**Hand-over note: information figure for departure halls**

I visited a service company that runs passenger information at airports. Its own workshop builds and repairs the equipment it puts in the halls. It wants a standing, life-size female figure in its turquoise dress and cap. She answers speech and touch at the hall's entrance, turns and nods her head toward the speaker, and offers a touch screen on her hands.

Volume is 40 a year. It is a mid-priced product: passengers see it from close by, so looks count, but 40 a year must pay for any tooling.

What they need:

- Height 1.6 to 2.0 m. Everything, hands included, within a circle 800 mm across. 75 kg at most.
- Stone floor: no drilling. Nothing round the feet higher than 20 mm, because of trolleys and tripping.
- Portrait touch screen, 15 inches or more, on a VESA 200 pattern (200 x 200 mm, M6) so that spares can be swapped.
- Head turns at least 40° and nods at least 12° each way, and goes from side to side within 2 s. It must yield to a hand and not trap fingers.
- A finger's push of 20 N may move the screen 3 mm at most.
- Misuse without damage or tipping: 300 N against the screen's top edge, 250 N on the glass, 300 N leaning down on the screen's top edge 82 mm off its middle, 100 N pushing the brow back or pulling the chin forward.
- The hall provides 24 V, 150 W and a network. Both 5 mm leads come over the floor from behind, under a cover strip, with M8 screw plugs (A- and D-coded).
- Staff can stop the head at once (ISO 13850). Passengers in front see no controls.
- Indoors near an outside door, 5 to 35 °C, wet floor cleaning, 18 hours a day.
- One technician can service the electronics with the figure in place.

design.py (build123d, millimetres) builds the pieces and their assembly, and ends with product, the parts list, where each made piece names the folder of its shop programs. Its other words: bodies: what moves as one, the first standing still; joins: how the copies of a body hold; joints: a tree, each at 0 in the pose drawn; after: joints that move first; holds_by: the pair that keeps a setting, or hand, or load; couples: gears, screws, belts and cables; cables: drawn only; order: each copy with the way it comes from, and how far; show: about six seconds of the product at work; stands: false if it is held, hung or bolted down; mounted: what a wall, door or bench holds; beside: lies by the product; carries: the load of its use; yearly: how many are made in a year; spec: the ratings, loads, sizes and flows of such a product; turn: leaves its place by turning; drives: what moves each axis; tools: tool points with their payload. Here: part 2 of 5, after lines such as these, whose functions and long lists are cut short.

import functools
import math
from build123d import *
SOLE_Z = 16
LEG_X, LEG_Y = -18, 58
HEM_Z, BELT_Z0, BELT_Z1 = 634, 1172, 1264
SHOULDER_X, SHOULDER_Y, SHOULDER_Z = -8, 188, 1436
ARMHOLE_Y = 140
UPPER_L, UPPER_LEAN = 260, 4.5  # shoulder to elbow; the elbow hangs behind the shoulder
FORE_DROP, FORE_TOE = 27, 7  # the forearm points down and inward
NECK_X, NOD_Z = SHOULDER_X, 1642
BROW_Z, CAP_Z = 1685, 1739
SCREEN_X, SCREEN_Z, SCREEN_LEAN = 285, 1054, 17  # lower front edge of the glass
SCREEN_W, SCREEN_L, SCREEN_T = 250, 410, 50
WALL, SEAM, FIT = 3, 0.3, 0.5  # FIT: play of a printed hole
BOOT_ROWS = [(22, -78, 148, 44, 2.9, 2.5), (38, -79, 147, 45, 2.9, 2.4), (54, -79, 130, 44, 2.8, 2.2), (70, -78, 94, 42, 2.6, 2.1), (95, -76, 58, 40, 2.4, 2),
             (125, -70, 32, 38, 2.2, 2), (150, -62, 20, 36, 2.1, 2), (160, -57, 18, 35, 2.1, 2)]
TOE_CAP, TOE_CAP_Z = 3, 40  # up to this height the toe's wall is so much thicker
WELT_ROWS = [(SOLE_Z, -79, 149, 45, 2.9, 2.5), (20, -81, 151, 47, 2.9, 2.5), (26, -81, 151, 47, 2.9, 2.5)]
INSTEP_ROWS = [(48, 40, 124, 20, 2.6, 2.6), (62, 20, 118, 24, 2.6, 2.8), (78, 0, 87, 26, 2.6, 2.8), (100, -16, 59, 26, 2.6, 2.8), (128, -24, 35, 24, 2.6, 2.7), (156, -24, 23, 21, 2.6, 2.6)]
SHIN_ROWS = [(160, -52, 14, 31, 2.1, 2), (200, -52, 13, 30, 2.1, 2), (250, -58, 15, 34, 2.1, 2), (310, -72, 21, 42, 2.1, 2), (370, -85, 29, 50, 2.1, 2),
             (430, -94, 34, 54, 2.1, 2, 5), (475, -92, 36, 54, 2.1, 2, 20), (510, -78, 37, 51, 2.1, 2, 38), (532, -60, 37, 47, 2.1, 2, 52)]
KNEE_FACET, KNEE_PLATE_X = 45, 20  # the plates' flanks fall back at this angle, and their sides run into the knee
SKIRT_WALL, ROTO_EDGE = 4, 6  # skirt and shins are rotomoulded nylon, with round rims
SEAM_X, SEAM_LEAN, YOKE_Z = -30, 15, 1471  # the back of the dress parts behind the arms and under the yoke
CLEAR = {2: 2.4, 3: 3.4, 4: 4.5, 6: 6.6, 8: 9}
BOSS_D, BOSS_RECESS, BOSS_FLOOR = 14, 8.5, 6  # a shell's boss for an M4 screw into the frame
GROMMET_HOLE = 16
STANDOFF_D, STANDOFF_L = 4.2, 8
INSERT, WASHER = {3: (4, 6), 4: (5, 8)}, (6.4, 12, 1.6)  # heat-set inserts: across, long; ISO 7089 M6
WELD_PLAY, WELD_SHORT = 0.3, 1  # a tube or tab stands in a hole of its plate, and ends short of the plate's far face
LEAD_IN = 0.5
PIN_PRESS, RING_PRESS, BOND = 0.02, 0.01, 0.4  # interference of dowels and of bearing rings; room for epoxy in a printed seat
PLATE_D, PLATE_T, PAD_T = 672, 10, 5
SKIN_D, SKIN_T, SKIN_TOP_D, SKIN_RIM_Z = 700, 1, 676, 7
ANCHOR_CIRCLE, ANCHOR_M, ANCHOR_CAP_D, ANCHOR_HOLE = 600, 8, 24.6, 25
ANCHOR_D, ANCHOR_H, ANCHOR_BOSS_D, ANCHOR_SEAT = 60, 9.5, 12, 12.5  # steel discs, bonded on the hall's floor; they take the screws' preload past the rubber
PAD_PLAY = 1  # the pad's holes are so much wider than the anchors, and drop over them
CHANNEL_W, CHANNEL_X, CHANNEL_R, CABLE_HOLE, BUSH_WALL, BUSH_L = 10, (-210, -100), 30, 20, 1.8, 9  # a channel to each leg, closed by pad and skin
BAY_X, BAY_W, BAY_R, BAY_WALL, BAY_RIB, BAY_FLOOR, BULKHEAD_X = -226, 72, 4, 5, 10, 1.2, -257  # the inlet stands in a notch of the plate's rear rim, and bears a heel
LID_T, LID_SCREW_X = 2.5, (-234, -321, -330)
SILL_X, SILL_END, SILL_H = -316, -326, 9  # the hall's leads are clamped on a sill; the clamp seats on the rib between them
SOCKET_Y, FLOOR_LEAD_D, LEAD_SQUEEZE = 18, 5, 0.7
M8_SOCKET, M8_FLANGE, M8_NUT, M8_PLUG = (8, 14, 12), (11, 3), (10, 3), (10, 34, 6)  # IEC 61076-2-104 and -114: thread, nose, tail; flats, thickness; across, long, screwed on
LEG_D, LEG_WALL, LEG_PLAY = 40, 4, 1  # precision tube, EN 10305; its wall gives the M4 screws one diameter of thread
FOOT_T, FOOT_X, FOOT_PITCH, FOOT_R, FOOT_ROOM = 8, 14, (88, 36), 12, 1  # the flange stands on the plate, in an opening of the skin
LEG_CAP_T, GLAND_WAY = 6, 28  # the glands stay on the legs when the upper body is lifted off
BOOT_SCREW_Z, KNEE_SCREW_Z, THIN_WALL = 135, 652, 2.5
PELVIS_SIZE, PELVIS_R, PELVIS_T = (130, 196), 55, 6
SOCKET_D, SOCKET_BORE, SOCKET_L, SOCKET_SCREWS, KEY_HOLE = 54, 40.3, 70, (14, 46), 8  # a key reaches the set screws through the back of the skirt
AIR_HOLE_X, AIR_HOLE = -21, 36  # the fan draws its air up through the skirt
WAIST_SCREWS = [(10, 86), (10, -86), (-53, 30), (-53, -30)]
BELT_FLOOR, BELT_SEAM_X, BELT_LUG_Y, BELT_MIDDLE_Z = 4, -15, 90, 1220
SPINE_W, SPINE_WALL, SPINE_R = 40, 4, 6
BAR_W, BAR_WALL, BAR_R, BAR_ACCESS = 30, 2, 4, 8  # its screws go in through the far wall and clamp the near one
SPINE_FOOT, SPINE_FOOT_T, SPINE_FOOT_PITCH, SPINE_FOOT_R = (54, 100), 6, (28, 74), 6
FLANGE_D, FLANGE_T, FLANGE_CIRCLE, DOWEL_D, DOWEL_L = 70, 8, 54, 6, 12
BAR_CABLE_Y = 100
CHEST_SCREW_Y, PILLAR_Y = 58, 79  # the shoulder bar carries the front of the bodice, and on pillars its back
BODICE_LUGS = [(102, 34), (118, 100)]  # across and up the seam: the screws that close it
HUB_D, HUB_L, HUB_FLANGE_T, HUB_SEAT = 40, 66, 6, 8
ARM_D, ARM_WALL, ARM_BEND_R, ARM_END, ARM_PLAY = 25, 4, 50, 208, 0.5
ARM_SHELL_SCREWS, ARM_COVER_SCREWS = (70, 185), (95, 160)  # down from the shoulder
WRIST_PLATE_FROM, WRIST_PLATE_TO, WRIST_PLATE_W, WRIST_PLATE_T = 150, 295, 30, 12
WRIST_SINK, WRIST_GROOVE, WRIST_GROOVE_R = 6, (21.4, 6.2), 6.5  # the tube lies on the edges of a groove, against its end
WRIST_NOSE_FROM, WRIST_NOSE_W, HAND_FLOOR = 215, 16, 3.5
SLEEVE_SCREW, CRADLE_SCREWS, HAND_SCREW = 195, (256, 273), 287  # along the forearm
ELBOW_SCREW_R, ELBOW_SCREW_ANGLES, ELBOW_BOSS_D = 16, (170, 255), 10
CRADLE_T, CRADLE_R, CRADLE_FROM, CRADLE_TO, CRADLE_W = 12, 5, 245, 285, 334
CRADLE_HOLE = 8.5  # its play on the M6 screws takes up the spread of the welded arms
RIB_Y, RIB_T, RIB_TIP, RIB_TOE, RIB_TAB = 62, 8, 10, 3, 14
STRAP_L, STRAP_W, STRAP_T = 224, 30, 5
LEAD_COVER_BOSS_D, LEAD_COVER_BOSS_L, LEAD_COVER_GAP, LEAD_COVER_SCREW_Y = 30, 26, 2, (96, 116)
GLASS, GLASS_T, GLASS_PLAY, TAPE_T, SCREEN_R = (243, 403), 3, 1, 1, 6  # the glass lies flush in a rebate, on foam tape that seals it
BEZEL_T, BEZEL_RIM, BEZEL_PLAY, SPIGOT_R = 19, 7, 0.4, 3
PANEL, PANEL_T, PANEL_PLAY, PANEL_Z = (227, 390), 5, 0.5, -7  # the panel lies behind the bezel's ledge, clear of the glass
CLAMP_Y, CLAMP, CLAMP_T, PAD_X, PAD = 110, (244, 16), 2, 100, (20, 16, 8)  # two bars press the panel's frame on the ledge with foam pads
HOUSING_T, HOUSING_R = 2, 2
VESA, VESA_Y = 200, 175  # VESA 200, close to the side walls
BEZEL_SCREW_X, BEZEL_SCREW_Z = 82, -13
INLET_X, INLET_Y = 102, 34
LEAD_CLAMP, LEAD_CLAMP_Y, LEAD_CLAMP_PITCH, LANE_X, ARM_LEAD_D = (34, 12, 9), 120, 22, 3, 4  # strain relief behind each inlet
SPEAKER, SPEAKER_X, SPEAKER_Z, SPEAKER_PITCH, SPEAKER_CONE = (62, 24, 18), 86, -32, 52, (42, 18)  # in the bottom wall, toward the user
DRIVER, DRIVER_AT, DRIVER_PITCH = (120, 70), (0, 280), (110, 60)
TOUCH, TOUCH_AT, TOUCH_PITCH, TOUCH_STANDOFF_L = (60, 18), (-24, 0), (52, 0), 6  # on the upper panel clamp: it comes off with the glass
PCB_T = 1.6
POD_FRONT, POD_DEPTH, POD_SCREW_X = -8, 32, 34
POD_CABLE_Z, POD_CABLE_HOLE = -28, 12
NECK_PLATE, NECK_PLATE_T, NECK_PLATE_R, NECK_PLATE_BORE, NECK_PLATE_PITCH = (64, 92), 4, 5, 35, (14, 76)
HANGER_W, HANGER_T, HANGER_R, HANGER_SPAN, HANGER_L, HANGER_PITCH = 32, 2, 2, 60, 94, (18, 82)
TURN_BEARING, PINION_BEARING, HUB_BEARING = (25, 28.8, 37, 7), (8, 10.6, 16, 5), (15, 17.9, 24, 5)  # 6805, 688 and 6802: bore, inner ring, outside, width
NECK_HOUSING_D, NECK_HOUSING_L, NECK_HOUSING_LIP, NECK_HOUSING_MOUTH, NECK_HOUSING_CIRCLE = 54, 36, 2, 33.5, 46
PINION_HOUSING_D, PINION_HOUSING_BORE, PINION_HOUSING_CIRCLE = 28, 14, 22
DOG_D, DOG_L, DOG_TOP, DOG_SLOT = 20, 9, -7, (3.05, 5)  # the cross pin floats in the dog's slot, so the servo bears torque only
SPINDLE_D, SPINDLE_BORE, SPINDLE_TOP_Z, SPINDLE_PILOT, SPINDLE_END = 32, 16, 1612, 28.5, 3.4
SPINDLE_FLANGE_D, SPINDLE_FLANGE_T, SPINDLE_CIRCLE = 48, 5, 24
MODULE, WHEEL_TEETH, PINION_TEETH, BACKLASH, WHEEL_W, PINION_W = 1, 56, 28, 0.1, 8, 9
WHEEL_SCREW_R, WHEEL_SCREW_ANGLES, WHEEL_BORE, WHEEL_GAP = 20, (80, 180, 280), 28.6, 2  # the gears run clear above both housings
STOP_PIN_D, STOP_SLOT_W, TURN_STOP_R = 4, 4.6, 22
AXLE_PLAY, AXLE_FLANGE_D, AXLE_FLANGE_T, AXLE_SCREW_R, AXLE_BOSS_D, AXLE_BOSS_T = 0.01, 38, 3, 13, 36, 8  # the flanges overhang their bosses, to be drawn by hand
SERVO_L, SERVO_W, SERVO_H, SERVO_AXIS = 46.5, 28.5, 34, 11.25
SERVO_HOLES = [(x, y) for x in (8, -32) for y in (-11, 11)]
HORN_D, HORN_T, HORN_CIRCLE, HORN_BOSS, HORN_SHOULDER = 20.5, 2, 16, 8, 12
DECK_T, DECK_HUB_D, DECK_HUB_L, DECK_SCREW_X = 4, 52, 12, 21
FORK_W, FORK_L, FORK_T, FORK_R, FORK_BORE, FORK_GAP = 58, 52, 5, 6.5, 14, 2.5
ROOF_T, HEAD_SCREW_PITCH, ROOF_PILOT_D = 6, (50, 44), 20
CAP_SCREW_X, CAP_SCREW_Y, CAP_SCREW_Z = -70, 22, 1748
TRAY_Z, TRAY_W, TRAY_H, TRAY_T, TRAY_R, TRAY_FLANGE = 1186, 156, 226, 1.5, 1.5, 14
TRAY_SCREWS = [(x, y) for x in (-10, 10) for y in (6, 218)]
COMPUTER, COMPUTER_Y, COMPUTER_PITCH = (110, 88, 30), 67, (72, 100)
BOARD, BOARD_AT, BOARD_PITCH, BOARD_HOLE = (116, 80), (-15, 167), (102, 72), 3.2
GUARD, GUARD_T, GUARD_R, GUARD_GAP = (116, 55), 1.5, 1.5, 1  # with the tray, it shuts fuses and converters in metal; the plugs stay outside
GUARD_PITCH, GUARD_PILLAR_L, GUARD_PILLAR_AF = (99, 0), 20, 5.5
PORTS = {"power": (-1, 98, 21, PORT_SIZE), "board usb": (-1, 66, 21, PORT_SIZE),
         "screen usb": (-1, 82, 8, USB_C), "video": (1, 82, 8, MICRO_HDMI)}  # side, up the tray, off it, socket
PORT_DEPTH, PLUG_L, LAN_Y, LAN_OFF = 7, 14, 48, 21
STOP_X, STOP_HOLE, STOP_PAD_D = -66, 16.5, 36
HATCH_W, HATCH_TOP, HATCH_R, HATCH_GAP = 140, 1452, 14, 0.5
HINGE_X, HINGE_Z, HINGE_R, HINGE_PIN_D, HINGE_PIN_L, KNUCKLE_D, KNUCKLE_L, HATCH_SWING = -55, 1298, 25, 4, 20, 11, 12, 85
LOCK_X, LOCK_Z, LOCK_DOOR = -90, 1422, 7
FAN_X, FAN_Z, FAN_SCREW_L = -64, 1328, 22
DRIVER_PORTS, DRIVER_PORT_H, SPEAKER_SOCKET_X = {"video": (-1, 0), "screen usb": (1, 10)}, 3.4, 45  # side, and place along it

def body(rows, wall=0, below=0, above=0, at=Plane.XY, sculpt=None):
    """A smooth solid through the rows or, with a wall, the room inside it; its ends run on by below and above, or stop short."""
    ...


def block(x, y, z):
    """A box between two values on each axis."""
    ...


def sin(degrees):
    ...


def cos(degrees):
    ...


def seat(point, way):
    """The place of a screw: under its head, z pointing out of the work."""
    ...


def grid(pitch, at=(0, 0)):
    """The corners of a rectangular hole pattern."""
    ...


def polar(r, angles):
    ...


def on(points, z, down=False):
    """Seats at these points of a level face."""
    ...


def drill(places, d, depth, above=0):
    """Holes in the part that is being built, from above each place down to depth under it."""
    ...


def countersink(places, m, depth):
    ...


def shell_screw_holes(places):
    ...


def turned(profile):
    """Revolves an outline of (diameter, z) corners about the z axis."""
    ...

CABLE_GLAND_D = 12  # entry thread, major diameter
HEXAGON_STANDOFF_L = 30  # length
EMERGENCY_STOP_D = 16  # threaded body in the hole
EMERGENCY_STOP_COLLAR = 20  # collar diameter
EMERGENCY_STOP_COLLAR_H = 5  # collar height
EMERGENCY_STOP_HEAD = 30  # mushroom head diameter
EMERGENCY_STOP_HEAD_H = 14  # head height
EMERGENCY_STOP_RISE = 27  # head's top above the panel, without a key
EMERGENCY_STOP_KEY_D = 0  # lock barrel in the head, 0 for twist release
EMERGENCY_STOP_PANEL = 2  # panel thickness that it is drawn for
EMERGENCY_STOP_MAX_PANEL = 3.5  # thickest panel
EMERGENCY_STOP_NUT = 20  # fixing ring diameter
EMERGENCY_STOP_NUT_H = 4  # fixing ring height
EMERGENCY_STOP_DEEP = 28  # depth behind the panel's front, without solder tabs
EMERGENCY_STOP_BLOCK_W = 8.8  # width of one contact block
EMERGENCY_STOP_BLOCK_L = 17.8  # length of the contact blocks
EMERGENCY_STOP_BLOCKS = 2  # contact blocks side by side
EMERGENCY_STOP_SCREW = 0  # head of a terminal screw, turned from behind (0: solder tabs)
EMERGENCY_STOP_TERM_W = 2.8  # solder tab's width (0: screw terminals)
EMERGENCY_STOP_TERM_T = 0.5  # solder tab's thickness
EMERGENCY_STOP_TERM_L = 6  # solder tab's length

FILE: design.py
def make_emergency_stop_head():
    with BuildPart() as head:
        with Locations((0, 0, EMERGENCY_STOP_RISE - EMERGENCY_STOP_HEAD_H / 2)):
            Cylinder(EMERGENCY_STOP_HEAD / 2, EMERGENCY_STOP_HEAD_H)
        fillet(head.edges().group_by(Axis.Z)[-1], 0.5 * EMERGENCY_STOP_HEAD_H)
        fillet(head.edges().group_by(Axis.Z)[0], 1.5)
        with Locations((0, 0, EMERGENCY_STOP_COLLAR_H - 0.8)):
            Cylinder(0.41 * EMERGENCY_STOP_D, EMERGENCY_STOP_RISE - EMERGENCY_STOP_COLLAR_H - 2, align=(Align.CENTER, Align.CENTER, Align.MIN))
        if EMERGENCY_STOP_KEY_D:
            with Locations((0, 0, EMERGENCY_STOP_RISE - 1)):
                Cylinder(EMERGENCY_STOP_KEY_D / 2, 5, align=(Align.CENTER, Align.CENTER, Align.MIN))
            with Locations((0, 0, EMERGENCY_STOP_RISE + 4)):
                Box(2, 0.55 * EMERGENCY_STOP_KEY_D, 6, mode=Mode.SUBTRACT)  # keyway
        else:
            with BuildSketch(Plane.XY.offset(EMERGENCY_STOP_RISE)):  # arrows that show the way to turn
                for a in (0, 120, 240):
                    SlotArc(CenterArc((0, 0), 0.19 * EMERGENCY_STOP_HEAD, a, 60), 0.035 * EMERGENCY_STOP_HEAD)
                    with Locations(Location((0.19 * EMERGENCY_STOP_HEAD * math.cos(math.radians(a)), 0.19 * EMERGENCY_STOP_HEAD * math.sin(math.radians(a)), 0), (0, 0, a + 30))):
                        RegularPolygon(0.07 * EMERGENCY_STOP_HEAD, 3)
            extrude(amount=-0.7, mode=Mode.SUBTRACT)
    return head.part


def make_emergency_stop_nut():
    with BuildPart() as nut:
        with Locations((0, 0, -EMERGENCY_STOP_PANEL - EMERGENCY_STOP_NUT_H / 2)):
            Cylinder(EMERGENCY_STOP_NUT / 2, EMERGENCY_STOP_NUT_H)
            with PolarLocations(EMERGENCY_STOP_NUT / 2, 12):
                Cylinder(0.05 * EMERGENCY_STOP_NUT, EMERGENCY_STOP_NUT_H, mode=Mode.SUBTRACT)
            Cylinder(EMERGENCY_STOP_D / 2, EMERGENCY_STOP_NUT_H, mode=Mode.SUBTRACT)
    return nut.part


def make_emergency_stop_contacts():
    top = -EMERGENCY_STOP_MAX_PANEL - EMERGENCY_STOP_NUT_H - 2
    with BuildPart() as contacts:
        with Locations((0, 0, top - 3)):
            Box(EMERGENCY_STOP_COLLAR, EMERGENCY_STOP_COLLAR, 6)  # coupling on the body's end
        fillet(contacts.edges().filter_by(Axis.Z), 2)
        with Locations((0, 0, (top - 6 - EMERGENCY_STOP_DEEP) / 2)):
            with GridLocations(EMERGENCY_STOP_BLOCK_W, 0, EMERGENCY_STOP_BLOCKS, 1):
                Box(EMERGENCY_STOP_BLOCK_W - 0.3, EMERGENCY_STOP_BLOCK_L, EMERGENCY_STOP_DEEP + top - 6)
        if EMERGENCY_STOP_SCREW:
            with GridLocations(EMERGENCY_STOP_BLOCK_W, EMERGENCY_STOP_BLOCK_L, EMERGENCY_STOP_BLOCKS, 2):
                with Locations((0, 0, 8 - EMERGENCY_STOP_DEEP)):
                    Box(4.5, 12, 4.5, mode=Mode.SUBTRACT)  # the wire goes in at the block's end
            with GridLocations(EMERGENCY_STOP_BLOCK_W, EMERGENCY_STOP_BLOCK_L - 10, EMERGENCY_STOP_BLOCKS, 2):
                with Locations((0, 0, -EMERGENCY_STOP_DEEP)):
                    Cylinder(EMERGENCY_STOP_SCREW / 2 + 0.5, 6, mode=Mode.SUBTRACT)
                with Locations((0, 0, 2.2 - EMERGENCY_STOP_DEEP)):
                    Cylinder(EMERGENCY_STOP_SCREW / 2, 2.4)  # terminal screw, sunk
                with Locations((0, 0, 1 - EMERGENCY_STOP_DEEP)):
                    Box(EMERGENCY_STOP_SCREW, 1, 1.6, mode=Mode.SUBTRACT)
        else:
            with Locations((0, 0, -EMERGENCY_STOP_DEEP - EMERGENCY_STOP_TERM_L / 2)):
                with GridLocations(EMERGENCY_STOP_BLOCK_W, EMERGENCY_STOP_BLOCK_L - 1.6 * EMERGENCY_STOP_TERM_W, EMERGENCY_STOP_BLOCKS, 2):
                    Box(EMERGENCY_STOP_TERM_W, EMERGENCY_STOP_TERM_T, EMERGENCY_STOP_TERM_L)
    return contacts.part


# ---- cam lock
CAM_LOCK_D = 16  # barrel's thread
CAM_LOCK_FLAT = 13.5  # barrel across its two flats
CAM_LOCK_L = 16  # barrel length under the head
CAM_LOCK_HEAD = 19  # head diameter
CAM_LOCK_HEADH = 2  # head height
CAM_LOCK_PLUG = 11  # plug diameter
CAM_LOCK_AF = 19  # nut across flats
CAM_LOCK_NUT = 2.5  # nut thickness
CAM_LOCK_DOOR = 2  # door thickness that the nut is drawn for
CAM_LOCK_CAM = 30  # cam length from the plug's axis
CAM_LOCK_CAMW = 13  # cam width
CAM_LOCK_CAMT = 2  # cam thickness
CAM_LOCK_OFFSET = 0  # cam's tip stands back from its root by; turned over, it stands forward
CAM_LOCK_SCREW = 7  # cam screw's head, across flats
CAM_LOCK_KEYW = 6.5  # key blade width
CAM_LOCK_KEYL = 16  # key blade length in the plug


def make_cam_lock_barrel():
    with BuildPart() as barrel:
        Cylinder(CAM_LOCK_D / 2, CAM_LOCK_L, align=(Align.CENTER, Align.CENTER, Align.MAX))
        Box(CAM_LOCK_D, CAM_LOCK_FLAT, 2 * CAM_LOCK_L, mode=Mode.INTERSECT)
        Cylinder(CAM_LOCK_HEAD / 2, CAM_LOCK_HEADH, align=(Align.CENTER, Align.CENTER, Align.MIN))
        chamfer(barrel.edges().group_by(Axis.Z)[-1], 0.4 * CAM_LOCK_HEADH)
        Cylinder(CAM_LOCK_PLUG / 2 + 0.05, 3 * CAM_LOCK_L, mode=Mode.SUBTRACT)
    return barrel.part


def make_cam_lock_plug():
    root = -CAM_LOCK_L - 0.2  # the cam's near side
    with BuildPart() as plug:
        with Locations((0, 0, CAM_LOCK_HEADH)):
            Cylinder(CAM_LOCK_PLUG / 2, CAM_LOCK_HEADH + CAM_LOCK_L + 0.2, align=(Align.CENTER, Align.CENTER, Align.MAX))
            Box(2.3, CAM_LOCK_KEYW + 0.3, 2 * CAM_LOCK_KEYL + 1, mode=Mode.SUBTRACT)  # keyway
        with BuildSketch(Plane.XY.offset(root - CAM_LOCK_CAMT)):
            Circle(CAM_LOCK_CAMW / 2)
            Rectangle(CAM_LOCK_CAMW / 2 + 4, CAM_LOCK_CAMW, align=(Align.MIN, Align.CENTER))
        extrude(amount=CAM_LOCK_CAMT)
        with Locations((CAM_LOCK_CAMW / 2 + 2, 0, root)):  # the step of an offset cam
            Box(CAM_LOCK_CAMT, CAM_LOCK_CAMW, CAM_LOCK_OFFSET + CAM_LOCK_CAMT, align=(Align.MIN, Align.CENTER, Align.MAX))
        with Locations((CAM_LOCK_CAMW / 2 + 2, 0, root - CAM_LOCK_OFFSET)):
            Box(CAM_LOCK_CAM - CAM_LOCK_CAMW / 2 - 2, CAM_LOCK_CAMW, CAM_LOCK_CAMT, align=(Align.MIN, Align.CENTER, Align.MAX))
        fillet(plug.edges().filter_by(Axis.Z).group_by(Axis.X)[-1], 3)
        with BuildSketch(Plane.XY.offset(root - 5.5)):
            RegularPolygon(CAM_LOCK_SCREW / 2, 6, major_radius=False)
        extrude(amount=5.5 - CAM_LOCK_CAMT)  # the cam's screw
    return plug.part


def make_cam_lock_nut():
    with BuildPart() as nut:
        with BuildSketch(Plane.XY.offset(-CAM_LOCK_DOOR - CAM_LOCK_NUT)):
            RegularPolygon(CAM_LOCK_AF / 2, 6, major_radius=False)
            Circle(CAM_LOCK_D / 2 + 0.05, mode=Mode.SUBTRACT)
        extrude(amount=CAM_LOCK_NUT)
    return nut.part


# ---- fan
FAN_S = 50  # side of the square frame
FAN_T = 15  # depth of the frame
FAN_P = 40  # pitch of the four screw holes
FAN_HOLE = 4.3  # screw hole
FAN_FL = 7.5  # thickness of each of the two flanges
FAN_BORE = 47.2  # air duct's inner diameter
FAN_HUB = 25  # rotor hub's diameter
FAN_BLADES = 7  # blades
FAN_ARMS = 3  # struts that hold the motor
FAN_ARM = 2.2  # depth of the struts
FAN_WIRE = 1.2  # lead's outer diameter


def make_fan_frame():
    with BuildPart() as frame:
        with BuildSketch(Plane.XY, Plane.XY.offset(FAN_T - FAN_FL)):
            RectangleRounded(FAN_S, FAN_S, (FAN_S - FAN_P) * 0.42)
        extrude(amount=FAN_FL)
        with Locations((0, 0, FAN_T / 2)):
            Cylinder(FAN_S / 2 - 0.2, FAN_T)
            Cylinder(FAN_BORE / 2, FAN_T, mode=Mode.SUBTRACT)
        with Locations((0, 0, FAN_ARM / 2)):
            Cylinder(FAN_HUB / 2, FAN_ARM)  # motor's base, with the circuit board inside
        reach = (FAN_BORE + 1 - FAN_HUB) / 2 + 1
        for k in range(FAN_ARMS):
            with Locations(Location((0, 0, 0), (0, 0, 360 / FAN_ARMS * k - 90)) * Location((FAN_HUB / 2 - 1 + reach / 2, 0, FAN_ARM / 2))):
                Box(reach, 2 * FAN_WIRE + 1.4, FAN_ARM)
        with Locations(*[(x, y, FAN_T / 2) for x in (-FAN_P / 2, FAN_P / 2) for y in (-FAN_P / 2, FAN_P / 2)]):
            Cylinder(FAN_HOLE / 2, FAN_T, mode=Mode.SUBTRACT)
        with Locations((0, -FAN_HUB / 2 + 1 - FAN_S / 2, FAN_WIRE / 2)):
            Box(2 * FAN_WIRE + 0.1, FAN_S, FAN_WIRE + 0.1, mode=Mode.SUBTRACT)  # the leads' channel, out through the flange
    return frame.part


def make_fan_rotor():
    low, high = FAN_ARM + 0.4, FAN_T - 0.5
    tall, tip = high - low - 0.8, FAN_BORE / 2 - 0.012 * FAN_S - 0.1
    with BuildPart() as blade:
        for r, lean in ((FAN_HUB / 2 - 0.6, 48), (tip + 2, 28)):
            c, s = math.cos(math.radians(lean)), math.sin(math.radians(lean))
            half = tall / s / 2 * 0.94
            with BuildSketch(Plane((r, 0, (low + high) / 2), (0, c, s), (1, 0, 0))):
                with BuildLine():
                    ThreePointArc((-half, 0), (0, half * 0.14 + 0.5 + FAN_S / 150), (half, 0))
                    ThreePointArc((half, 0), (0, half * 0.14), (-half, 0))
                make_face()
        loft()
        with Locations((0, 0, (low + high) / 2)):
            Cylinder(tip, high - low, mode=Mode.INTERSECT)
    with BuildPart() as rotor:
        with Locations((0, 0, (low + high) / 2)):
            Cylinder(FAN_HUB / 2, high - low)
        fillet(rotor.edges().group_by(Axis.Z)[-1], FAN_HUB * 0.04)
        for k in range(FAN_BLADES):
            add(blade.part.rotate(Axis.Z, 360 / FAN_BLADES * k))
    return rotor.part


def make_fan_leads():
    start, end = -FAN_HUB / 2 + 0.9, -FAN_S / 2 - 12  # the first 12 mm of about 300
    with BuildPart() as leads:
        with Locations(*[Location((x, (start + end) / 2, FAN_WIRE / 2), (90, 0, 0)) for x in (-FAN_WIRE / 2, FAN_WIRE / 2)]):
            Cylinder(FAN_WIRE / 2 - 0.02, start - end)
    return leads.part


# ================================================================ places; side is 1 on the left and -1 on the right
SIDES, DIAGONALS = (1, -1), (45, 135, 225, 315)
BACK, FRONT, UP, DOWN = Vector(-1, 0, 0), Vector(1, 0, 0), Vector(0, 0, 1), Vector(0, 0, -1)
ON_BASE = (Align.CENTER, Align.CENTER, Align.MIN)
HANGING = (Align.CENTER, Align.CENTER, Align.MAX)

PELVIS_Z = BELT_Z0 - SKIRT_WALL - PELVIS_T
PLATE_Z = PAD_T + PLATE_T
LEG_Z = PLATE_Z + WELD_SHORT
LEG_L, LEG_BORE = PELVIS_Z - LEG_Z, LEG_D - 2 * LEG_WALL
LEGS = [(LEG_X, side * LEG_Y) for side in SIDES]
FOOT_HOLES = grid(FOOT_PITCH, (FOOT_X, 0))
FOOT_SCREWS = [(x + u, y + v) for x, y in LEGS for u, v in FOOT_HOLES]
ANCHORS = polar(ANCHOR_CIRCLE / 2, DIAGONALS)
LID_Z, FLOOR_LEAD_Z = SOLE_Z - LID_T, PAD_T + FLOOR_LEAD_D / 2
LID_SCREWS = [(x, 0) for x in LID_SCREW_X]
LID_INSERTS = on(LID_SCREWS[:1], LID_Z) + on(LID_SCREWS[1:], SILL_H)
BASE_SOCKETS = [Plane((BULKHEAD_X, side * SOCKET_Y, FLOOR_LEAD_Z), x_dir=(0, 1, 0), z_dir=BACK).location for side in SIDES]
BASE_PLUGS = [place * Pos(0, 0, M8_SOCKET[1] - M8_PLUG[2]) for place in BASE_SOCKETS]
HIP_SEATS = [seat((x - LEG_D / 2, y, PELVIS_Z - SOCKET_L + z), BACK) for x, y in LEGS for z in SOCKET_SCREWS]

SPINE_X = SHOULDER_X + (BAR_W + SPINE_W) / 2
SPINE_FOOT_Z = PELVIS_Z + PELVIS_T
SPINE_Z = SPINE_FOOT_Z + WELD_SHORT
BAR_TOP = SHOULDER_Z + BAR_W / 2
SPINE_L, BAR_L = BAR_TOP - SPINE_Z, 2 * (ARMHOLE_Y - WELD_SHORT)
SPINE_SCREWS = grid(SPINE_FOOT_PITCH, (SPINE_X, 0))
FLANGE_SCREWS, FLANGE_DOWEL = polar(FLANGE_CIRCLE / 2, DIAGONALS), (-FLANGE_CIRCLE / 2, 0)

UPPER_WAY = Vector(-sin(UPPER_LEAN), 0, -cos(UPPER_LEAN))
FORE_UP = Vector(sin(FORE_DROP), 0, cos(FORE_DROP))
SCREEN = Plane((SCREEN_X, 0, SCREEN_Z), x_dir=(0, 1, 0), z_dir=(cos(SCREEN_LEAN), 0, sin(SCREEN_LEAN)))  # y runs up the glass
TRAY = Plane((SPINE_X - SPINE_W / 2 - TRAY_T, 0, TRAY_Z), x_dir=(0, -1, 0), z_dir=BACK)


def shoulder_at(side):
    return Vector(SHOULDER_X, side * SHOULDER_Y, SHOULDER_Z)


def elbow_at(side):
    return shoulder_at(side) + UPPER_WAY * UPPER_L


def fore_way(side):
    return Vector(cos(FORE_TOE) * cos(FORE_DROP), -side * sin(FORE_TOE), -cos(FORE_TOE) * sin(FORE_DROP))


def armhole_plane(side):
    """On the shoulder flange: z outward, x down the arm."""
    return Plane((SHOULDER_X, side * ARMHOLE_Y, SHOULDER_Z), x_dir=UPPER_WAY, z_dir=(0, side, 0))


def elbow_plane(side):
    """At the elbow: y up the arm, x toward the hand, z along the barrel to the figure's right."""
    across = UPPER_WAY.cross(fore_way(side)).normalized()
    return Plane(elbow_at(side), x_dir=across.cross(UPPER_WAY), z_dir=across)


def fore_plane(side):
    """At the elbow: z along the forearm, x square to the cradle."""
    return Plane(elbow_at(side), x_dir=FORE_UP, z_dir=fore_way(side))


ELBOW_BEND = UPPER_WAY.get_angle(fore_way(1))
ELBOW_WAY = Vector(sin(ELBOW_BEND), -cos(ELBOW_BEND), 0)  # the forearm, in the elbow's plane
ARM_TANGENT = ARM_BEND_R * math.tan(math.radians(ELBOW_BEND / 2))
ELBOW_SCREWS = polar(ELBOW_SCREW_R, ELBOW_SCREW_ANGLES)
WRIST_TOP = WRIST_SINK - ARM_D / 2
WRIST_UNDER = WRIST_TOP - WRIST_PLATE_T

CRADLE = Plane(Vector(elbow_at(1).X, 0, elbow_at(1).Z) + FORE_UP * WRIST_TOP, x_dir=(cos(FORE_DROP), 0, -sin(FORE_DROP)), z_dir=FORE_UP)
CRADLE_MIDDLE = (CRADLE_FROM + CRADLE_TO) / 2
CRADLE_HOLES = [(t * cos(FORE_TOE), side * (SHOULDER_Y - t * sin(FORE_TOE))) for side in SIDES for t in CRADLE_SCREWS]
CRADLE_TAPS = [seat((CRADLE_FROM, side * y, CRADLE_T / 2), BACK) for side in SIDES for y in LEAD_COVER_SCREW_Y]
RIB = Plane(SCREEN.from_local_coords((0, 0, -SCREEN_T - STRAP_T)), x_dir=SCREEN.y_dir, z_dir=-SCREEN.x_dir)  # x runs up the straps' backs, y away from them
VESA_HOLES = grid((VESA, VESA), (0, VESA_Y))
VESA_ROWS = (VESA_Y - VESA / 2, VESA_Y + VESA / 2)

HOUSING_DEPTH = SCREEN_T - BEZEL_RIM
HOUSING_FLOOR = HOUSING_T - SCREEN_T
SPIGOT = (SCREEN_W - 2 * (HOUSING_T + BEZEL_PLAY), SCREEN_L - 2 * (HOUSING_T + BEZEL_PLAY))
POD_MIDDLE = POD_FRONT - POD_DEPTH / 2
ENDS = ((SCREEN_L, 1), (0, -1))
BEZEL_SEATS = [seat((side * BEZEL_SCREW_X, y, BEZEL_SCREW_Z), (0, out, 0)) for y, out in ENDS for side in SIDES]
POD_SEATS = [seat((side * POD_SCREW_X, y - out * HOUSING_T, POD_MIDDLE), (0, -out, 0)) for y, out in ENDS for side in SIDES]
POD_INLETS = [seat((0, y, POD_CABLE_Z), (0, out, 0)) for y, out in ENDS]
LEAD_CLAMPS = [(side * INLET_X, LEAD_CLAMP_Y) for side in SIDES]
DRIVER_SCREWS, LEAD_CLAMP_SCREWS = grid(DRIVER_PITCH, DRIVER_AT), [point for at in LEAD_CLAMPS for point in grid((LEAD_CLAMP_PITCH, 0), at)]
SCREEN_STANDOFFS, TOUCH_SCREWS = DRIVER_SCREWS + LEAD_CLAMP_SCREWS, grid(TOUCH_PITCH, TOUCH_AT)
INLETS = [(side * INLET_X, INLET_Y) for side in SIDES]
SPEAKERS = [Plane((side * SPEAKER_X, HOUSING_T, SPEAKER_Z), x_dir=(1, 0, 0), z_dir=(0, -1, 0)).location for side in SIDES]
SPEAKER_HOLES = grid((SPEAKER_PITCH, 0))
REBATE, PANEL_POCKET = ([size + 2 * play for size in sizes] for sizes, play in ((GLASS, GLASS_PLAY), (PANEL, PANEL_PLAY)))
CLAMP_PITCH = (SPIGOT[0] + PANEL_POCKET[0]) / 2
CLAMPS = [Pos(0, SCREEN_L / 2 + side * CLAMP_Y, -BEZEL_T - CLAMP_T) for side in SIDES]
DRIVER_Z = STANDOFF_L - SCREEN_T
DRIVER_PLACES = {name: Plane((side * DRIVER[0] / 2, y, PCB_T + DRIVER_PORT_H / 2), x_dir=(0, 1, 0), z_dir=(side, 0, 0)).location for name, (side, y) in DRIVER_PORTS.items()}

NECK_Z = BAR_TOP + NECK_PLATE_T  # top of the neck plate; the heights of the turn drive count from here
NECK = Pos(NECK_X, 0, NECK_Z)
BEARING_SPAN = NECK_HOUSING_L - NECK_HOUSING_LIP
SPACER_L = BEARING_SPAN - 2 * TURN_BEARING[3]
WHEEL_TOP = NECK_HOUSING_L + WHEEL_GAP + WHEEL_W
PINION_Z = WHEEL_TOP - (WHEEL_W + PINION_W) / 2
GEAR_CENTRES = MODULE * (WHEEL_TEETH + PINION_TEETH) / 2
PINION = NECK * Pos(-GEAR_CENTRES, 0)
TURN_SERVO_Z, SHELF_Y = DOG_TOP - DOG_L - HORN_T, SERVO_AXIS - SERVO_L / 2
TURN_SERVO = Plane((0, 0, TURN_SERVO_Z), x_dir=(0, 1, 0), z_dir=UP).location
HANGER = PINION * Pos(0, SHELF_Y, TURN_SERVO_Z - SERVO_H - HANGER_T)
HANGER_H = SERVO_H + HANGER_T - TURN_SERVO_Z - NECK_PLATE_T
TURN_SERVO_SCREWS = [(-y, x - SHELF_Y) for x, y in SERVO_HOLES]  # in the hanger's floor
HANGER_SCREWS = grid(HANGER_PITCH, (-GEAR_CENTRES, SHELF_Y))
PINION_HOUSING_HOLES = polar(PINION_HOUSING_CIRCLE / 2, DIAGONALS)
PINION_HOUSING_SCREWS = [(x - GEAR_CENTRES, y) for x, y in PINION_HOUSING_HOLES]
NECK_PLATE_SCREWS = grid(NECK_PLATE_PITCH)
NECK_HOUSING_SCREWS = polar(NECK_HOUSING_CIRCLE / 2, DIAGONALS)
WHEEL_SCREWS, HORN_SCREWS, FORK_SCREWS = polar(WHEEL_SCREW_R, WHEEL_SCREW_ANGLES), polar(HORN_CIRCLE / 2, DIAGONALS), polar(SPINDLE_CIRCLE / 2, DIAGONALS)
TURN_STOP = [(TURN_STOP_R, 0)]
NOD = Pos(NECK_X, 0, NOD_Z)  # fork and carrier are drawn about the nod axis
CHEEK_Y = FORK_W / 2
CARRIER_Y, NOD_SERVO_Y = CHEEK_Y + FORK_GAP, CHEEK_Y - FORK_T - SERVO_H
NOD_SERVO = Plane((0, NOD_SERVO_Y, 0), x_dir=DOWN, z_dir=(0, -1, 0)).location
NOD_AXLE_SEAT, NOD_HUB_SEAT = (Plane((0, side * (CARRIER_Y + AXLE_BOSS_T), 0), x_dir=FRONT, z_dir=(0, side, 0)).location for side in SIDES)
FORK_Z = SPINDLE_TOP_Z - NOD_Z
CHEEK_SEATS = [seat((y, CHEEK_Y, -x), (0, 1, 0)) for x, y in SERVO_HOLES]

DECK_SCREWS = grid((2 * DECK_SCREW_X, 0))
HEAD_SCREWS = grid(HEAD_SCREW_PITCH, (NECK_X, 0))
ROOF_Z = CAP_Z - ROOF_T
CAP_SEATS = [seat((CAP_SCREW_X - WALL, side * CAP_SCREW_Y, CAP_SCREW_Z), BACK) for side in SIDES]

BELT_SEATS = [seat((BELT_SEAM_X - WALL, side * BELT_LUG_Y, BELT_MIDDLE_Z), BACK) for side in SIDES]
CHEST_SEATS = [seat((SHOULDER_X + BAR_W / 2, side * CHEST_SCREW_Y, SHOULDER_Z), BACK) for side in SIDES]
BACK_SEATS = [seat((SHOULDER_X - BAR_W / 2 - HEXAGON_STANDOFF_L - BOSS_FLOOR, side * PILLAR_Y, SHOULDER_Z), BACK) for side in SIDES]
BACK_SEAM = Pos(SEAM_X, 0, BELT_Z1) * Rot(0, SEAM_LEAN, 0)  # z runs up the seam
SEAM_LUGS = [seat((-WALL, side * y, z), BACK) for side in SIDES for y, z in BODICE_LUGS]
SEAM_SEATS = [BACK_SEAM * place for place in SEAM_LUGS]
STOP = Plane((STOP_X, 0, BELT_MIDDLE_Z), x_dir=(0, -1, 0), z_dir=BACK)
HINGE_SEATS = [seat((HINGE_X, side * HATCH_W / 2, HINGE_Z), (0, side, 0)) for side in SIDES]
HINGE_PIN_DEPTH = KNUCKLE_L - 1  # the pins are pushed out through the knuckles from inside
LOCK = Plane((LOCK_X, 0, LOCK_Z), x_dir=UP, z_dir=BACK)
FAN = Plane((FAN_X, 0, FAN_Z), x_dir=DOWN, z_dir=FRONT)
FAN_SEATS = [FAN.location * place for place in on(grid((FAN_P, FAN_P)), 0)]
COMPUTER_SCREWS = grid(COMPUTER_PITCH, (0, COMPUTER_Y))
BOARD_SCREWS, GUARD_SCREWS = grid(BOARD_PITCH, BOARD_AT), grid(GUARD_PITCH, BOARD_AT)
BOARD_Z = STANDOFF_L - TRAY_T
GUARD_Z = BOARD_Z + PCB_T + GUARD_PILLAR_L + GUARD_T
PORT_PLACES = {name: Plane((side * COMPUTER[0] / 2, y, z), x_dir=(0, 1, 0), z_dir=(side, 0, 0)).location for name, (side, y, z, _) in PORTS.items()}
LAN_PLACE = Plane((COMPUTER[0] / 2, LAN_Y, LAN_OFF), x_dir=(0, 1, 0), z_dir=(1, 0, 0)).location


def leg_seat(z):
    return seat((LEG_X - LEG_D / 2 - BOSS_FLOOR, 0, z), BACK)


def arm_shell_seats(side):
    return [elbow_plane(side).location * seat((-ARM_D / 2 - BOSS_FLOOR, UPPER_L - t, 0), BACK) for t in ARM_SHELL_SCREWS]


def arm_cover_seats(side):
    return [elbow_plane(side).location * seat((0, UPPER_L - t, side * (ARM_D / 2 + BOSS_FLOOR)), (0, 0, side)) for t in ARM_COVER_SCREWS]


SLEEVE_SEAT, HAND_SEAT = seat((WRIST_UNDER - BOSS_FLOOR, 0, SLEEVE_SCREW), BACK), seat((WRIST_UNDER - HAND_FLOOR, 0, HAND_SCREW), BACK)
WRIST_PLATE = Plane((WRIST_UNDER, 0, 0), x_dir=UP, z_dir=FRONT)  # in the forearm's plane


# ================================================================ floor plate
def channel_way(side):
    """From the inlet to under one leg."""
    return [(BULKHEAD_X + M8_SOCKET[2], side * SOCKET_Y), (CHANNEL_X[0], side * SOCKET_Y), (CHANNEL_X[1], side * LEG_Y), (LEG_X, side * LEG_Y)]


def bay_outline(play=FIT, end=-SKIN_D / 2 - 3 * BAY_R):
    with BuildSketch(mode=Mode.PRIVATE) as bay:
        with Locations(((BAY_X + end) / 2, 0)):
            RectangleRounded(BAY_X - end + 2 * play, BAY_W + 2 * play, BAY_R + play)
    return bay.sketch


def make_floor_plate():
    with BuildSketch() as channels:
        with BuildLine():
            FilletPolyline(*channel_way(1), radius=CHANNEL_R)
            offset(amount=CHANNEL_W / 2)
        make_face()
        mirror(about=Plane.XZ)
    with BuildPart() as plate:
        with BuildSketch():
            Circle(PLATE_D / 2)
            add(bay_outline(BOND / 2), mode=Mode.SUBTRACT)
            add(channels.sketch, mode=Mode.SUBTRACT)
            with Locations(*LEGS):
                Circle(CABLE_HOLE / 2, mode=Mode.SUBTRACT)
        extrude(amount=PLATE_T)
        countersink(on(ANCHORS, PLATE_T), ANCHOR_M, PLATE_T)
        drill(on(ANCHORS, PLATE_T), ANCHOR_SEAT, PLATE_T)
        drill(on(FOOT_SCREWS, PLATE_T), 8, PLATE_T)
    return plate.part


def make_floor_pad():
    with BuildPart() as pad:
        with BuildSketch():
            Circle(PLATE_D / 2)
            add(bay_outline(), mode=Mode.SUBTRACT)
            with Locations(*ANCHORS):
                Circle((ANCHOR_D + PAD_PLAY) / 2, mode=Mode.SUBTRACT)
        extrude(amount=PAD_T)
    return pad.part


ANCHOR_OUTSIDE = [(ANCHOR_BOSS_D - 2 * LEAD_IN, ANCHOR_H), (ANCHOR_BOSS_D, ANCHOR_H - LEAD_IN), (ANCHOR_BOSS_D, PAD_T), (ANCHOR_D - 2 * LEAD_IN, PAD_T), (ANCHOR_D, PAD_T - LEAD_IN), (ANCHOR_D, 0)]


def make_anchor():
    """It stays on the floor when the figure is unscrewed; its tapped boss stands in a hole of the floor plate."""
    with BuildPart() as anchor:
        turned([(ANCHOR_M, ANCHOR_H), *ANCHOR_OUTSIDE, (ANCHOR_M, 0)])
    return anchor.part


def foot_outline(room=0, at=(0, 0)):
    with BuildSketch(mode=Mode.PRIVATE) as outline:
        with Locations((at[0] + FOOT_X, at[1])):
            RectangleRounded(*(pitch + 2 * (FOOT_R + room) for pitch in FOOT_PITCH), FOOT_R + room)
    return outline.sketch


SKIN_DROP = SOLE_Z - SKIN_T - SKIN_RIM_Z
SKIN_MANDREL = [(0, 0), (SKIN_TOP_D / 2, 0), (SKIN_D / 2 - SKIN_T, SKIN_DROP)]


def make_plate_skin():
    """Drawn as it is spun, hollow side up."""
    slope = math.degrees(math.atan2(SKIN_DROP, SKIN_MANDREL[2][0] - SKIN_MANDREL[1][0]))
    rim = (SKIN_MANDREL[2][0] + SKIN_T * sin(slope), SKIN_DROP - SKIN_T * cos(slope))
    knee = (SKIN_TOP_D / 2 + SKIN_T * math.tan(math.radians(slope / 2)), -SKIN_T)
    with BuildPart() as skin:
        turned([(2 * r, z) for r, z in (*SKIN_MANDREL, rim, knee, (0, -SKIN_T))])
        drill(on(ANCHORS, 0), ANCHOR_HOLE, SKIN_T)
        for leg in LEGS:
            extrude(foot_outline(FOOT_ROOM, leg), -SKIN_T, mode=Mode.SUBTRACT)
        extrude(bay_outline(), SOLE_Z, both=True, mode=Mode.SUBTRACT)
    return skin.part


def make_inlet_box():
    """Bonded into the plate's notch. Its bulkhead holds both sealed sockets; walls and rib carry the lid."""
    with BuildPart() as box:
        extrude(bay_outline(0, SILL_END), LID_Z)
        for side in SIDES:
            for along, floor in (((BAY_X - WALL, BULKHEAD_X), BAY_FLOOR), ((BULKHEAD_X - WALL, SILL_X + WALL), BAY_FLOOR), ((SILL_X + WALL, SILL_X), PAD_T)):
                add(block(along, (side * BAY_RIB / 2, side * (BAY_W / 2 - BAY_WALL)), (floor, LID_Z)), mode=Mode.SUBTRACT)
        add(block((SILL_X + FIT, SILL_END), (-BAY_W, BAY_W), (PAD_T, LID_Z)), mode=Mode.SUBTRACT)
        add(block((BULKHEAD_X, -PLATE_D / 2), (-BAY_RIB / 2, BAY_RIB / 2), (0, SILL_H)))
        drill(BASE_SOCKETS, M8_SOCKET[0] + FIT, BAY_X - BULKHEAD_X, WALL)
        drill(LID_INSERTS, INSERT[3][0], LID_Z)
    return box.part


def lead_grooves(plane, places, d, length):
    """Arches that stand on the plane's x axis, lower than their leads."""
    with BuildSketch(plane) as arches:
        with Locations(*[(x, 0) for x in places]):
            SlotOverall(2 * (d - LEAD_SQUEEZE), d, rotation=90)
    extrude(arches.sketch, length, both=True, mode=Mode.SUBTRACT)


def make_inlet_clamp():
    """The lid's rear screws draw it down on the hall's two leads; its nose closes the rim, and leads them down to the floor."""
    with BuildPart() as clamp:
        turned([(0, FIT), (SKIN_D, FIT), (SKIN_D, SKIN_RIM_Z + FIT), (SKIN_TOP_D, SOLE_Z), (0, SOLE_Z)])
        add(block((SILL_X, -SKIN_D), (-BAY_W / 2, BAY_W / 2), (0, SOLE_Z)), mode=Mode.INTERSECT)
        extrude(bay_outline(FIT, -PLATE_D / 2).moved(Pos(0, 0, LID_Z)), LID_T, mode=Mode.SUBTRACT)
        add(block((SILL_X, SILL_END - FIT), (-BAY_W, BAY_W), (0, PAD_T + FIT)), mode=Mode.SUBTRACT)
        add(block((SILL_X, -PLATE_D / 2 - FIT), (-BAY_RIB / 2 - FIT, BAY_RIB / 2 + FIT), (0, SILL_H)), mode=Mode.SUBTRACT)
        lead_grooves(Plane((SILL_X, 0, PAD_T), x_dir=(0, 1, 0), z_dir=FRONT), (-SOCKET_Y, SOCKET_Y), FLOOR_LEAD_D, SILL_X - SILL_END)
        with BuildSketch(*[Plane.XZ.offset(side * SOCKET_Y) for side in SIDES]):
            Polygon((-SKIN_D / 2, 0), (SILL_END, 0), (SILL_END, PAD_T + FLOOR_LEAD_D + FIT), (-SKIN_D / 2, FLOOR_LEAD_D + FIT), align=None)
        extrude(amount=FLOOR_LEAD_D / 2 + FIT, both=True, mode=Mode.SUBTRACT)
        drill(on(LID_SCREWS[1:], LID_Z), CLEAR[3], LID_Z)
    return clamp.part


def make_inlet_lid():
    """Flush with the skin."""
    with BuildPart() as lid:
        extrude(bay_outline(0, -PLATE_D / 2), LID_T)
        countersink(on(LID_SCREWS, LID_T), 3, LID_T)
    return lid.part


def make_anchor_cap():
    with BuildPart() as cap:
        Cylinder(ANCHOR_CAP_D / 2, SKIN_T, align=ON_BASE)
    return cap.part


# ================================================================ steel frame
def bush_for(hole):
    with BuildPart(mode=Mode.PRIVATE) as bush:
        bore = hole - BOND - 2 * BUSH_WALL
        turned([(bore, 0), (hole - BOND, 0), (hole - BOND, BUSH_L), (bore, BUSH_L)])
        fillet(bush.edges().filter_by(GeomType.CIRCLE).group_by(SortBy.RADIUS)[0], 1)
    return bush.part


def make_cable_bush():
    return bush_for(CABLE_HOLE)


def make_leg_bush():
    return bush_for(LEG_BORE)


def make_neck_bush():
    return bush_for(FORK_BORE)


def make_foot_flange():
    with BuildPart() as flange:
        with BuildSketch():
            add(foot_outline())
            Circle((LEG_D + WELD_PLAY) / 2, mode=Mode.SUBTRACT)
            with Locations(*FOOT_HOLES):
                Circle(CLEAR[8] / 2, mode=Mode.SUBTRACT)
        extrude(amount=FOOT_T)
    return flange.part


def make_leg_cap():
    with BuildPart() as cap:
        Cylinder((LEG_BORE - BOND) / 2, LEG_CAP_T, align=ON_BASE)
        drill(on([(0, 0)], LEG_CAP_T), CABLE_GLAND_D, LEG_CAP_T)  # M12 x 1.5
    return cap.part


LEG_TAPS = [seat((-LEG_D / 2, 0, z - LEG_Z), BACK) for z in (BOOT_SCREW_Z, KNEE_SCREW_Z)]


def make_leg_tube():
    with BuildPart() as tube:
        with BuildSketch():
            Circle(LEG_D / 2)
            Circle(LEG_BORE / 2, mode=Mode.SUBTRACT)
        extrude(amount=LEG_L)
        drill(LEG_TAPS, 4, 2 * LEG_WALL, 1)
    return tube.part


SOCKET_TAPS = [seat((-SOCKET_D / 2, 0, z), BACK) for z in SOCKET_SCREWS]
SOCKET_OUTSIDE = [(SOCKET_D - 1, 0), (SOCKET_D, LEAD_IN), (SOCKET_D, SOCKET_L)]
SOCKET_INSIDE = [(SOCKET_BORE + 2, 0), (SOCKET_BORE, 1), (SOCKET_BORE, SOCKET_L)]


def make_hip_socket():
    with BuildPart() as socket:
        turned([*SOCKET_OUTSIDE, *SOCKET_INSIDE[::-1]])
        drill(SOCKET_TAPS, 6, SOCKET_D / 4, 1)
    return socket.part


def make_pelvis_plate():
    with BuildPart() as plate:
        with BuildSketch():
            RectangleRounded(*PELVIS_SIZE, PELVIS_R)
            with Locations((AIR_HOLE_X, 0)):
                Circle(AIR_HOLE / 2, mode=Mode.SUBTRACT)
            with Locations(*LEGS):
                Circle(GLAND_WAY / 2, mode=Mode.SUBTRACT)
        extrude(amount=PELVIS_T)
        drill(on(SPINE_SCREWS, PELVIS_T), 6, PELVIS_T)
        drill(on(WAIST_SCREWS, PELVIS_T), 4, PELVIS_T)
    return plate.part


def make_spine_foot():
    with BuildPart() as foot:
        with BuildSketch():
            RectangleRounded(*SPINE_FOOT, SPINE_FOOT_R)
            RectangleRounded(SPINE_W + WELD_PLAY, SPINE_W + WELD_PLAY, SPINE_R, mode=Mode.SUBTRACT)
            with Locations(*grid(SPINE_FOOT_PITCH)):
                Circle(CLEAR[6] / 2, mode=Mode.SUBTRACT)
        extrude(amount=SPINE_FOOT_T)
    return foot.part


def box_section(plane, width, wall, r):
    with BuildSketch(plane) as section:
        RectangleRounded(width, width, r)
        RectangleRounded(width - 2 * wall, width - 2 * wall, r - wall, mode=Mode.SUBTRACT)
    return section.sketch


SPINE_TAPS = [seat((-SPINE_W / 2, -x, TRAY_Z + y - SPINE_Z), BACK) for x, y in TRAY_SCREWS]


def make_spine():
    with BuildPart() as spine:
        extrude(box_section(Plane.XY, SPINE_W, SPINE_WALL, SPINE_R), SPINE_L)
        drill(SPINE_TAPS, 4, SPINE_WALL + 1)
    return spine.part


PILLAR_SEATS = [seat((BAR_WALL - BAR_W / 2, side * PILLAR_Y, 0), FRONT) for side in SIDES]
NECK_PLATE_SEATS = on(NECK_PLATE_SCREWS, BAR_W / 2 - BAR_WALL, down=True)
CHEST_SCREW_SEATS = [seat((BAR_W / 2 - BAR_WALL, side * CHEST_SCREW_Y, 0), BACK) for side in SIDES]
BAR_WAYS = [place * Pos(0, 0, BAR_W - BAR_WALL) for place in PILLAR_SEATS + CHEST_SCREW_SEATS + NECK_PLATE_SEATS]
BAR_OUTLETS = on([(0, y) for y in (BAR_CABLE_Y, 0, -BAR_CABLE_Y)], -BAR_W / 2, down=True)
BAR_NECK_HOLE = on([(0, 0)], BAR_W / 2)


def make_shoulder_bar():
    with BuildPart() as bar:
        extrude(box_section(Plane.XZ, BAR_W, BAR_WALL, BAR_R), BAR_L / 2, both=True)
        drill(BAR_WAYS, CLEAR[4], BAR_W)
        drill(BAR_WAYS, BAR_ACCESS, BAR_WALL + 1)
        drill(BAR_OUTLETS, GROMMET_HOLE, BAR_WALL + 1)
        drill(BAR_NECK_HOLE, CABLE_HOLE, BAR_WALL + 1)
    return bar.part


def make_shoulder_flange():
    """Its square hole clocks it on the bar to the arm's lean; it is turned over for the right side."""
    with BuildPart() as flange:
        with BuildSketch():
            Circle(FLANGE_D / 2)
            RectangleRounded(BAR_W + WELD_PLAY, BAR_W + WELD_PLAY, BAR_R, rotation=-UPPER_LEAN, mode=Mode.SUBTRACT)
        extrude(amount=FLANGE_T)
        drill(on(FLANGE_SCREWS, FLANGE_T), 6, FLANGE_T)
        drill(on([FLANGE_DOWEL], FLANGE_T), DOWEL_D - PIN_PRESS, FLANGE_T)  # reamed for the dowel
    return flange.part


HUB_OUTSIDE = [(FLANGE_D - 2, 0), (FLANGE_D - 1, LEAD_IN), (FLANGE_D - 1, HUB_FLANGE_T), (HUB_D, HUB_FLANGE_T), (HUB_D, HUB_L - 1), (HUB_D - 2, HUB_L)]
HUB_TUBE_SEAT = seat((HUB_D / 2, 0, SHOULDER_Y - ARMHOLE_Y), FRONT)
HUB_DOWEL_HOLE, HUB_TUBE_HOLE, HUB_TUBE_DEPTH, ARM_BORE = DOWEL_D + 0.2, ARM_D + ARM_PLAY, HUB_D / 2 - HUB_SEAT, ARM_D - 2 * ARM_WALL
DRILL_POINT = 0.3  # length of a 118 degree point, in diameters


def make_arm_hub():
    with BuildPart() as hub:
        turned([(CABLE_HOLE, 0), *HUB_OUTSIDE, (CABLE_HOLE, HUB_L)])
        drill(on(FLANGE_SCREWS, HUB_FLANGE_T), CLEAR[6], HUB_FLANGE_T)
        drill(on([FLANGE_DOWEL], HUB_FLANGE_T), HUB_DOWEL_HOLE, HUB_FLANGE_T)
        drill([HUB_TUBE_SEAT], ARM_BORE, HUB_D / 2)
        drill([HUB_TUBE_SEAT], HUB_TUBE_HOLE, HUB_TUBE_DEPTH)  # the tube stops on this floor
    return hub.part


ARM_BACK_TAPS = [seat((-ARM_D / 2, UPPER_L - t, 0), BACK) for t in ARM_SHELL_SCREWS]
ARM_CROSS_TAPS = [seat((0, UPPER_L - t, ARM_D / 2), UP) for t in ARM_COVER_SCREWS]


def make_arm_tube():
    """In the elbow's plane; the same for both arms."""
    with BuildPart() as tube:
        with BuildLine() as path:
            FilletPolyline((0, UPPER_L - HUB_SEAT, 0), (0, 0, 0), ELBOW_WAY * ARM_END, radius=ARM_BEND_R)
        with BuildSketch(Plane((0, UPPER_L - HUB_SEAT, 0), z_dir=(0, -1, 0), x_dir=(1, 0, 1))):
            Circle(ARM_D / 2)
            Circle(ARM_BORE / 2, mode=Mode.SUBTRACT)
        sweep(path=path.wire())
        chamfer([end.outer_wire().edge() for end in tube.faces().filter_by(GeomType.PLANE)], LEAD_IN)
        drill(ARM_BACK_TAPS, 4, 2 * ARM_WALL, 1)
        drill(ARM_CROSS_TAPS, 4, ARM_D + 1, 1)
    return tube.part


WRIST_TAPS = {4: [(t, 0) for t in (SLEEVE_SCREW, HAND_SCREW)], 6: [(t, 0) for t in CRADLE_SCREWS]}


def wrist_outline(play=0):
    edge = [(WRIST_PLATE_FROM, WRIST_PLATE_W / 2), (WRIST_NOSE_FROM, WRIST_PLATE_W / 2), (WRIST_PLATE_TO + 2 * play, WRIST_NOSE_W / 2)]
    with BuildSketch(mode=Mode.PRIVATE) as outline:
        Polygon(*[(t, -half - play) for t, half in edge], *[(t, half + play) for t, half in edge[::-1]], align=None)
        ends = outline.vertices().group_by(Axis.X)
        fillet(ends[0] + ends[-1], 3)
    return outline.sketch


def wrist_groove():
    """Open toward the elbow."""
    start, end = WRIST_PLATE_FROM - 2 * WRIST_GROOVE_R, ARM_END + WRIST_GROOVE_R
    with BuildSketch(mode=Mode.PRIVATE) as groove:
        with Locations(((start + end) / 2, 0)):
            RectangleRounded(end - start, WRIST_GROOVE[0], WRIST_GROOVE_R)
    return groove.sketch


def make_wrist_plate():
    with BuildPart() as plate:
        extrude(wrist_outline(), WRIST_PLATE_T)
        extrude(wrist_groove().moved(Pos(0, 0, WRIST_PLATE_T)), -WRIST_GROOVE[1], mode=Mode.SUBTRACT)
        for m, points in WRIST_TAPS.items():
            drill(on(points, WRIST_PLATE_T), m, WRIST_PLATE_T)
    return plate.part


RIB_SLOT = (RIB_TAB + FIT, RIB_T + FIT)


def make_cradle():
    """The cross bar between the wrists."""
    with BuildPart() as cradle:
        with BuildSketch():
            with Locations((CRADLE_MIDDLE, 0)):
                RectangleRounded(CRADLE_TO - CRADLE_FROM, CRADLE_W, CRADLE_R)
            with Locations(*grid((0, 2 * RIB_Y), (CRADLE_MIDDLE, 0))):
                Rectangle(*RIB_SLOT, mode=Mode.SUBTRACT)
        extrude(amount=CRADLE_T)
        drill(on(CRADLE_HOLES, CRADLE_T), CRADLE_HOLE, CRADLE_T)
        blind_holes(CRADLE_TAPS, 3, TAPPED_DEPTH, M3_CORE)
    return cradle.part


def make_cradle_rib():
    """Its tabs stand in the cross bar and in both straps."""
    front, back = CRADLE_MIDDLE + RIB_TAB / 2, CRADLE_MIDDLE - RIB_TAB / 2
    foot = [(CRADLE_FROM, CRADLE_T), (back, CRADLE_T), (back, WELD_SHORT), (front, WELD_SHORT), (front, CRADLE_T), (CRADLE_TO - RIB_TOE, CRADLE_T)]
    foot = [tuple(RIB.to_local_coords(CRADLE.from_local_coords((x, 0, z))))[:2] for x, z in foot]
    top = VESA_ROWS[-1] + STRAP_W / 2
    with BuildPart() as rib:
        with BuildSketch():
            Polygon(*foot, (foot[-1][0], 0), (top, 0), (top, RIB_TIP), align=None)
            with Locations(*[(row, 0) for row in VESA_ROWS]):
                Rectangle(RIB_TAB, 2 * (STRAP_T - WELD_SHORT))
        extrude(amount=RIB_T)
    return rib.part


STRAP_HOLES = on(grid((VESA, 0)), STRAP_T)


def make_cradle_strap():
    with BuildPart() as strap:
        with BuildSketch():
            RectangleRounded(STRAP_L, STRAP_W, CRADLE_R)
            with Locations(*grid((2 * RIB_Y, 0))):
                Rectangle(*RIB_SLOT, rotation=90, mode=Mode.SUBTRACT)
        extrude(amount=STRAP_T)
        drill(STRAP_HOLES, CLEAR[6], STRAP_T)
    return strap.part


# ================================================================ legs
def leg_bore(play=LEG_PLAY):
    """A printed bore has more play than a routed one, and has it in front: its screw draws it against the back of the tube."""
    drill(on([(LEG_X + 0.8 * (play - FIT), 0)], HEM_Z + 100), LEG_D + play, HEM_Z + 100)


def room_with_bosses(room, places):
    """The room inside a shell, less the bosses that reach from its wall to the frame."""
    with BuildPart(mode=Mode.PRIVATE) as left:
        add(room)
        drill(places, BOSS_D, BOSS_FLOOR, 70)
    return left.part


def make_boot():
    lining = [(z, back, front - TOE_CAP * (z < TOE_CAP_Z), *rest) for z, back, front, *rest in BOOT_ROWS]
    with BuildPart() as boot:
        for rows in (BOOT_ROWS, WELT_ROWS, INSTEP_ROWS):
            add(body(rows))
        add(room_with_bosses(body(lining, WALL, below=8, above=-WALL), [leg_seat(BOOT_SCREW_Z)]), mode=Mode.SUBTRACT)
        leg_bore()
        shell_screw_holes([leg_seat(BOOT_SCREW_Z)])
    return boot.part


def roto_form(rows, wall=0):
    """A closed moulding's outside or, with a wall, its inside."""
    z, back, front, _, _, _, fall = (*rows[-1], 0)[:7]
    with BuildPart(mode=Mode.PRIVATE) as form:
        add(body(rows, wall, -wall))
        if wall:
            split(bisect_by=Plane(((back + front) / 2, 0, z), z_dir=(fall / 100, 0, 1)).offset(-wall), keep=Keep.BOTTOM)
        fillet(form.faces().filter_by(GeomType.PLANE).edges(), ROTO_EDGE - wall)
    return form.part


def make_shin():
    """It stands on the boot; the knee's slanted face holds it down and keeps it from turning."""
    with BuildPart() as shin:
        add(roto_form(SHIN_ROWS))
        add(roto_form(SHIN_ROWS, WALL), mode=Mode.SUBTRACT)
        leg_bore(FIT)
    return shin.part


def knee_plate(rows):
    sections = []
    for z, front, facet, half in rows:
        edge = [(KNEE_PLATE_X, half), (front - (half - facet) * math.tan(math.radians(KNEE_FACET)), half), (front, facet)]
        sections.append(Wire.make_polygon([*((x, -y, z) for x, y in edge), *((x, y, z) for x, y in edge[::-1])]))
    return Solid.make_loft(sections, ruled=True)
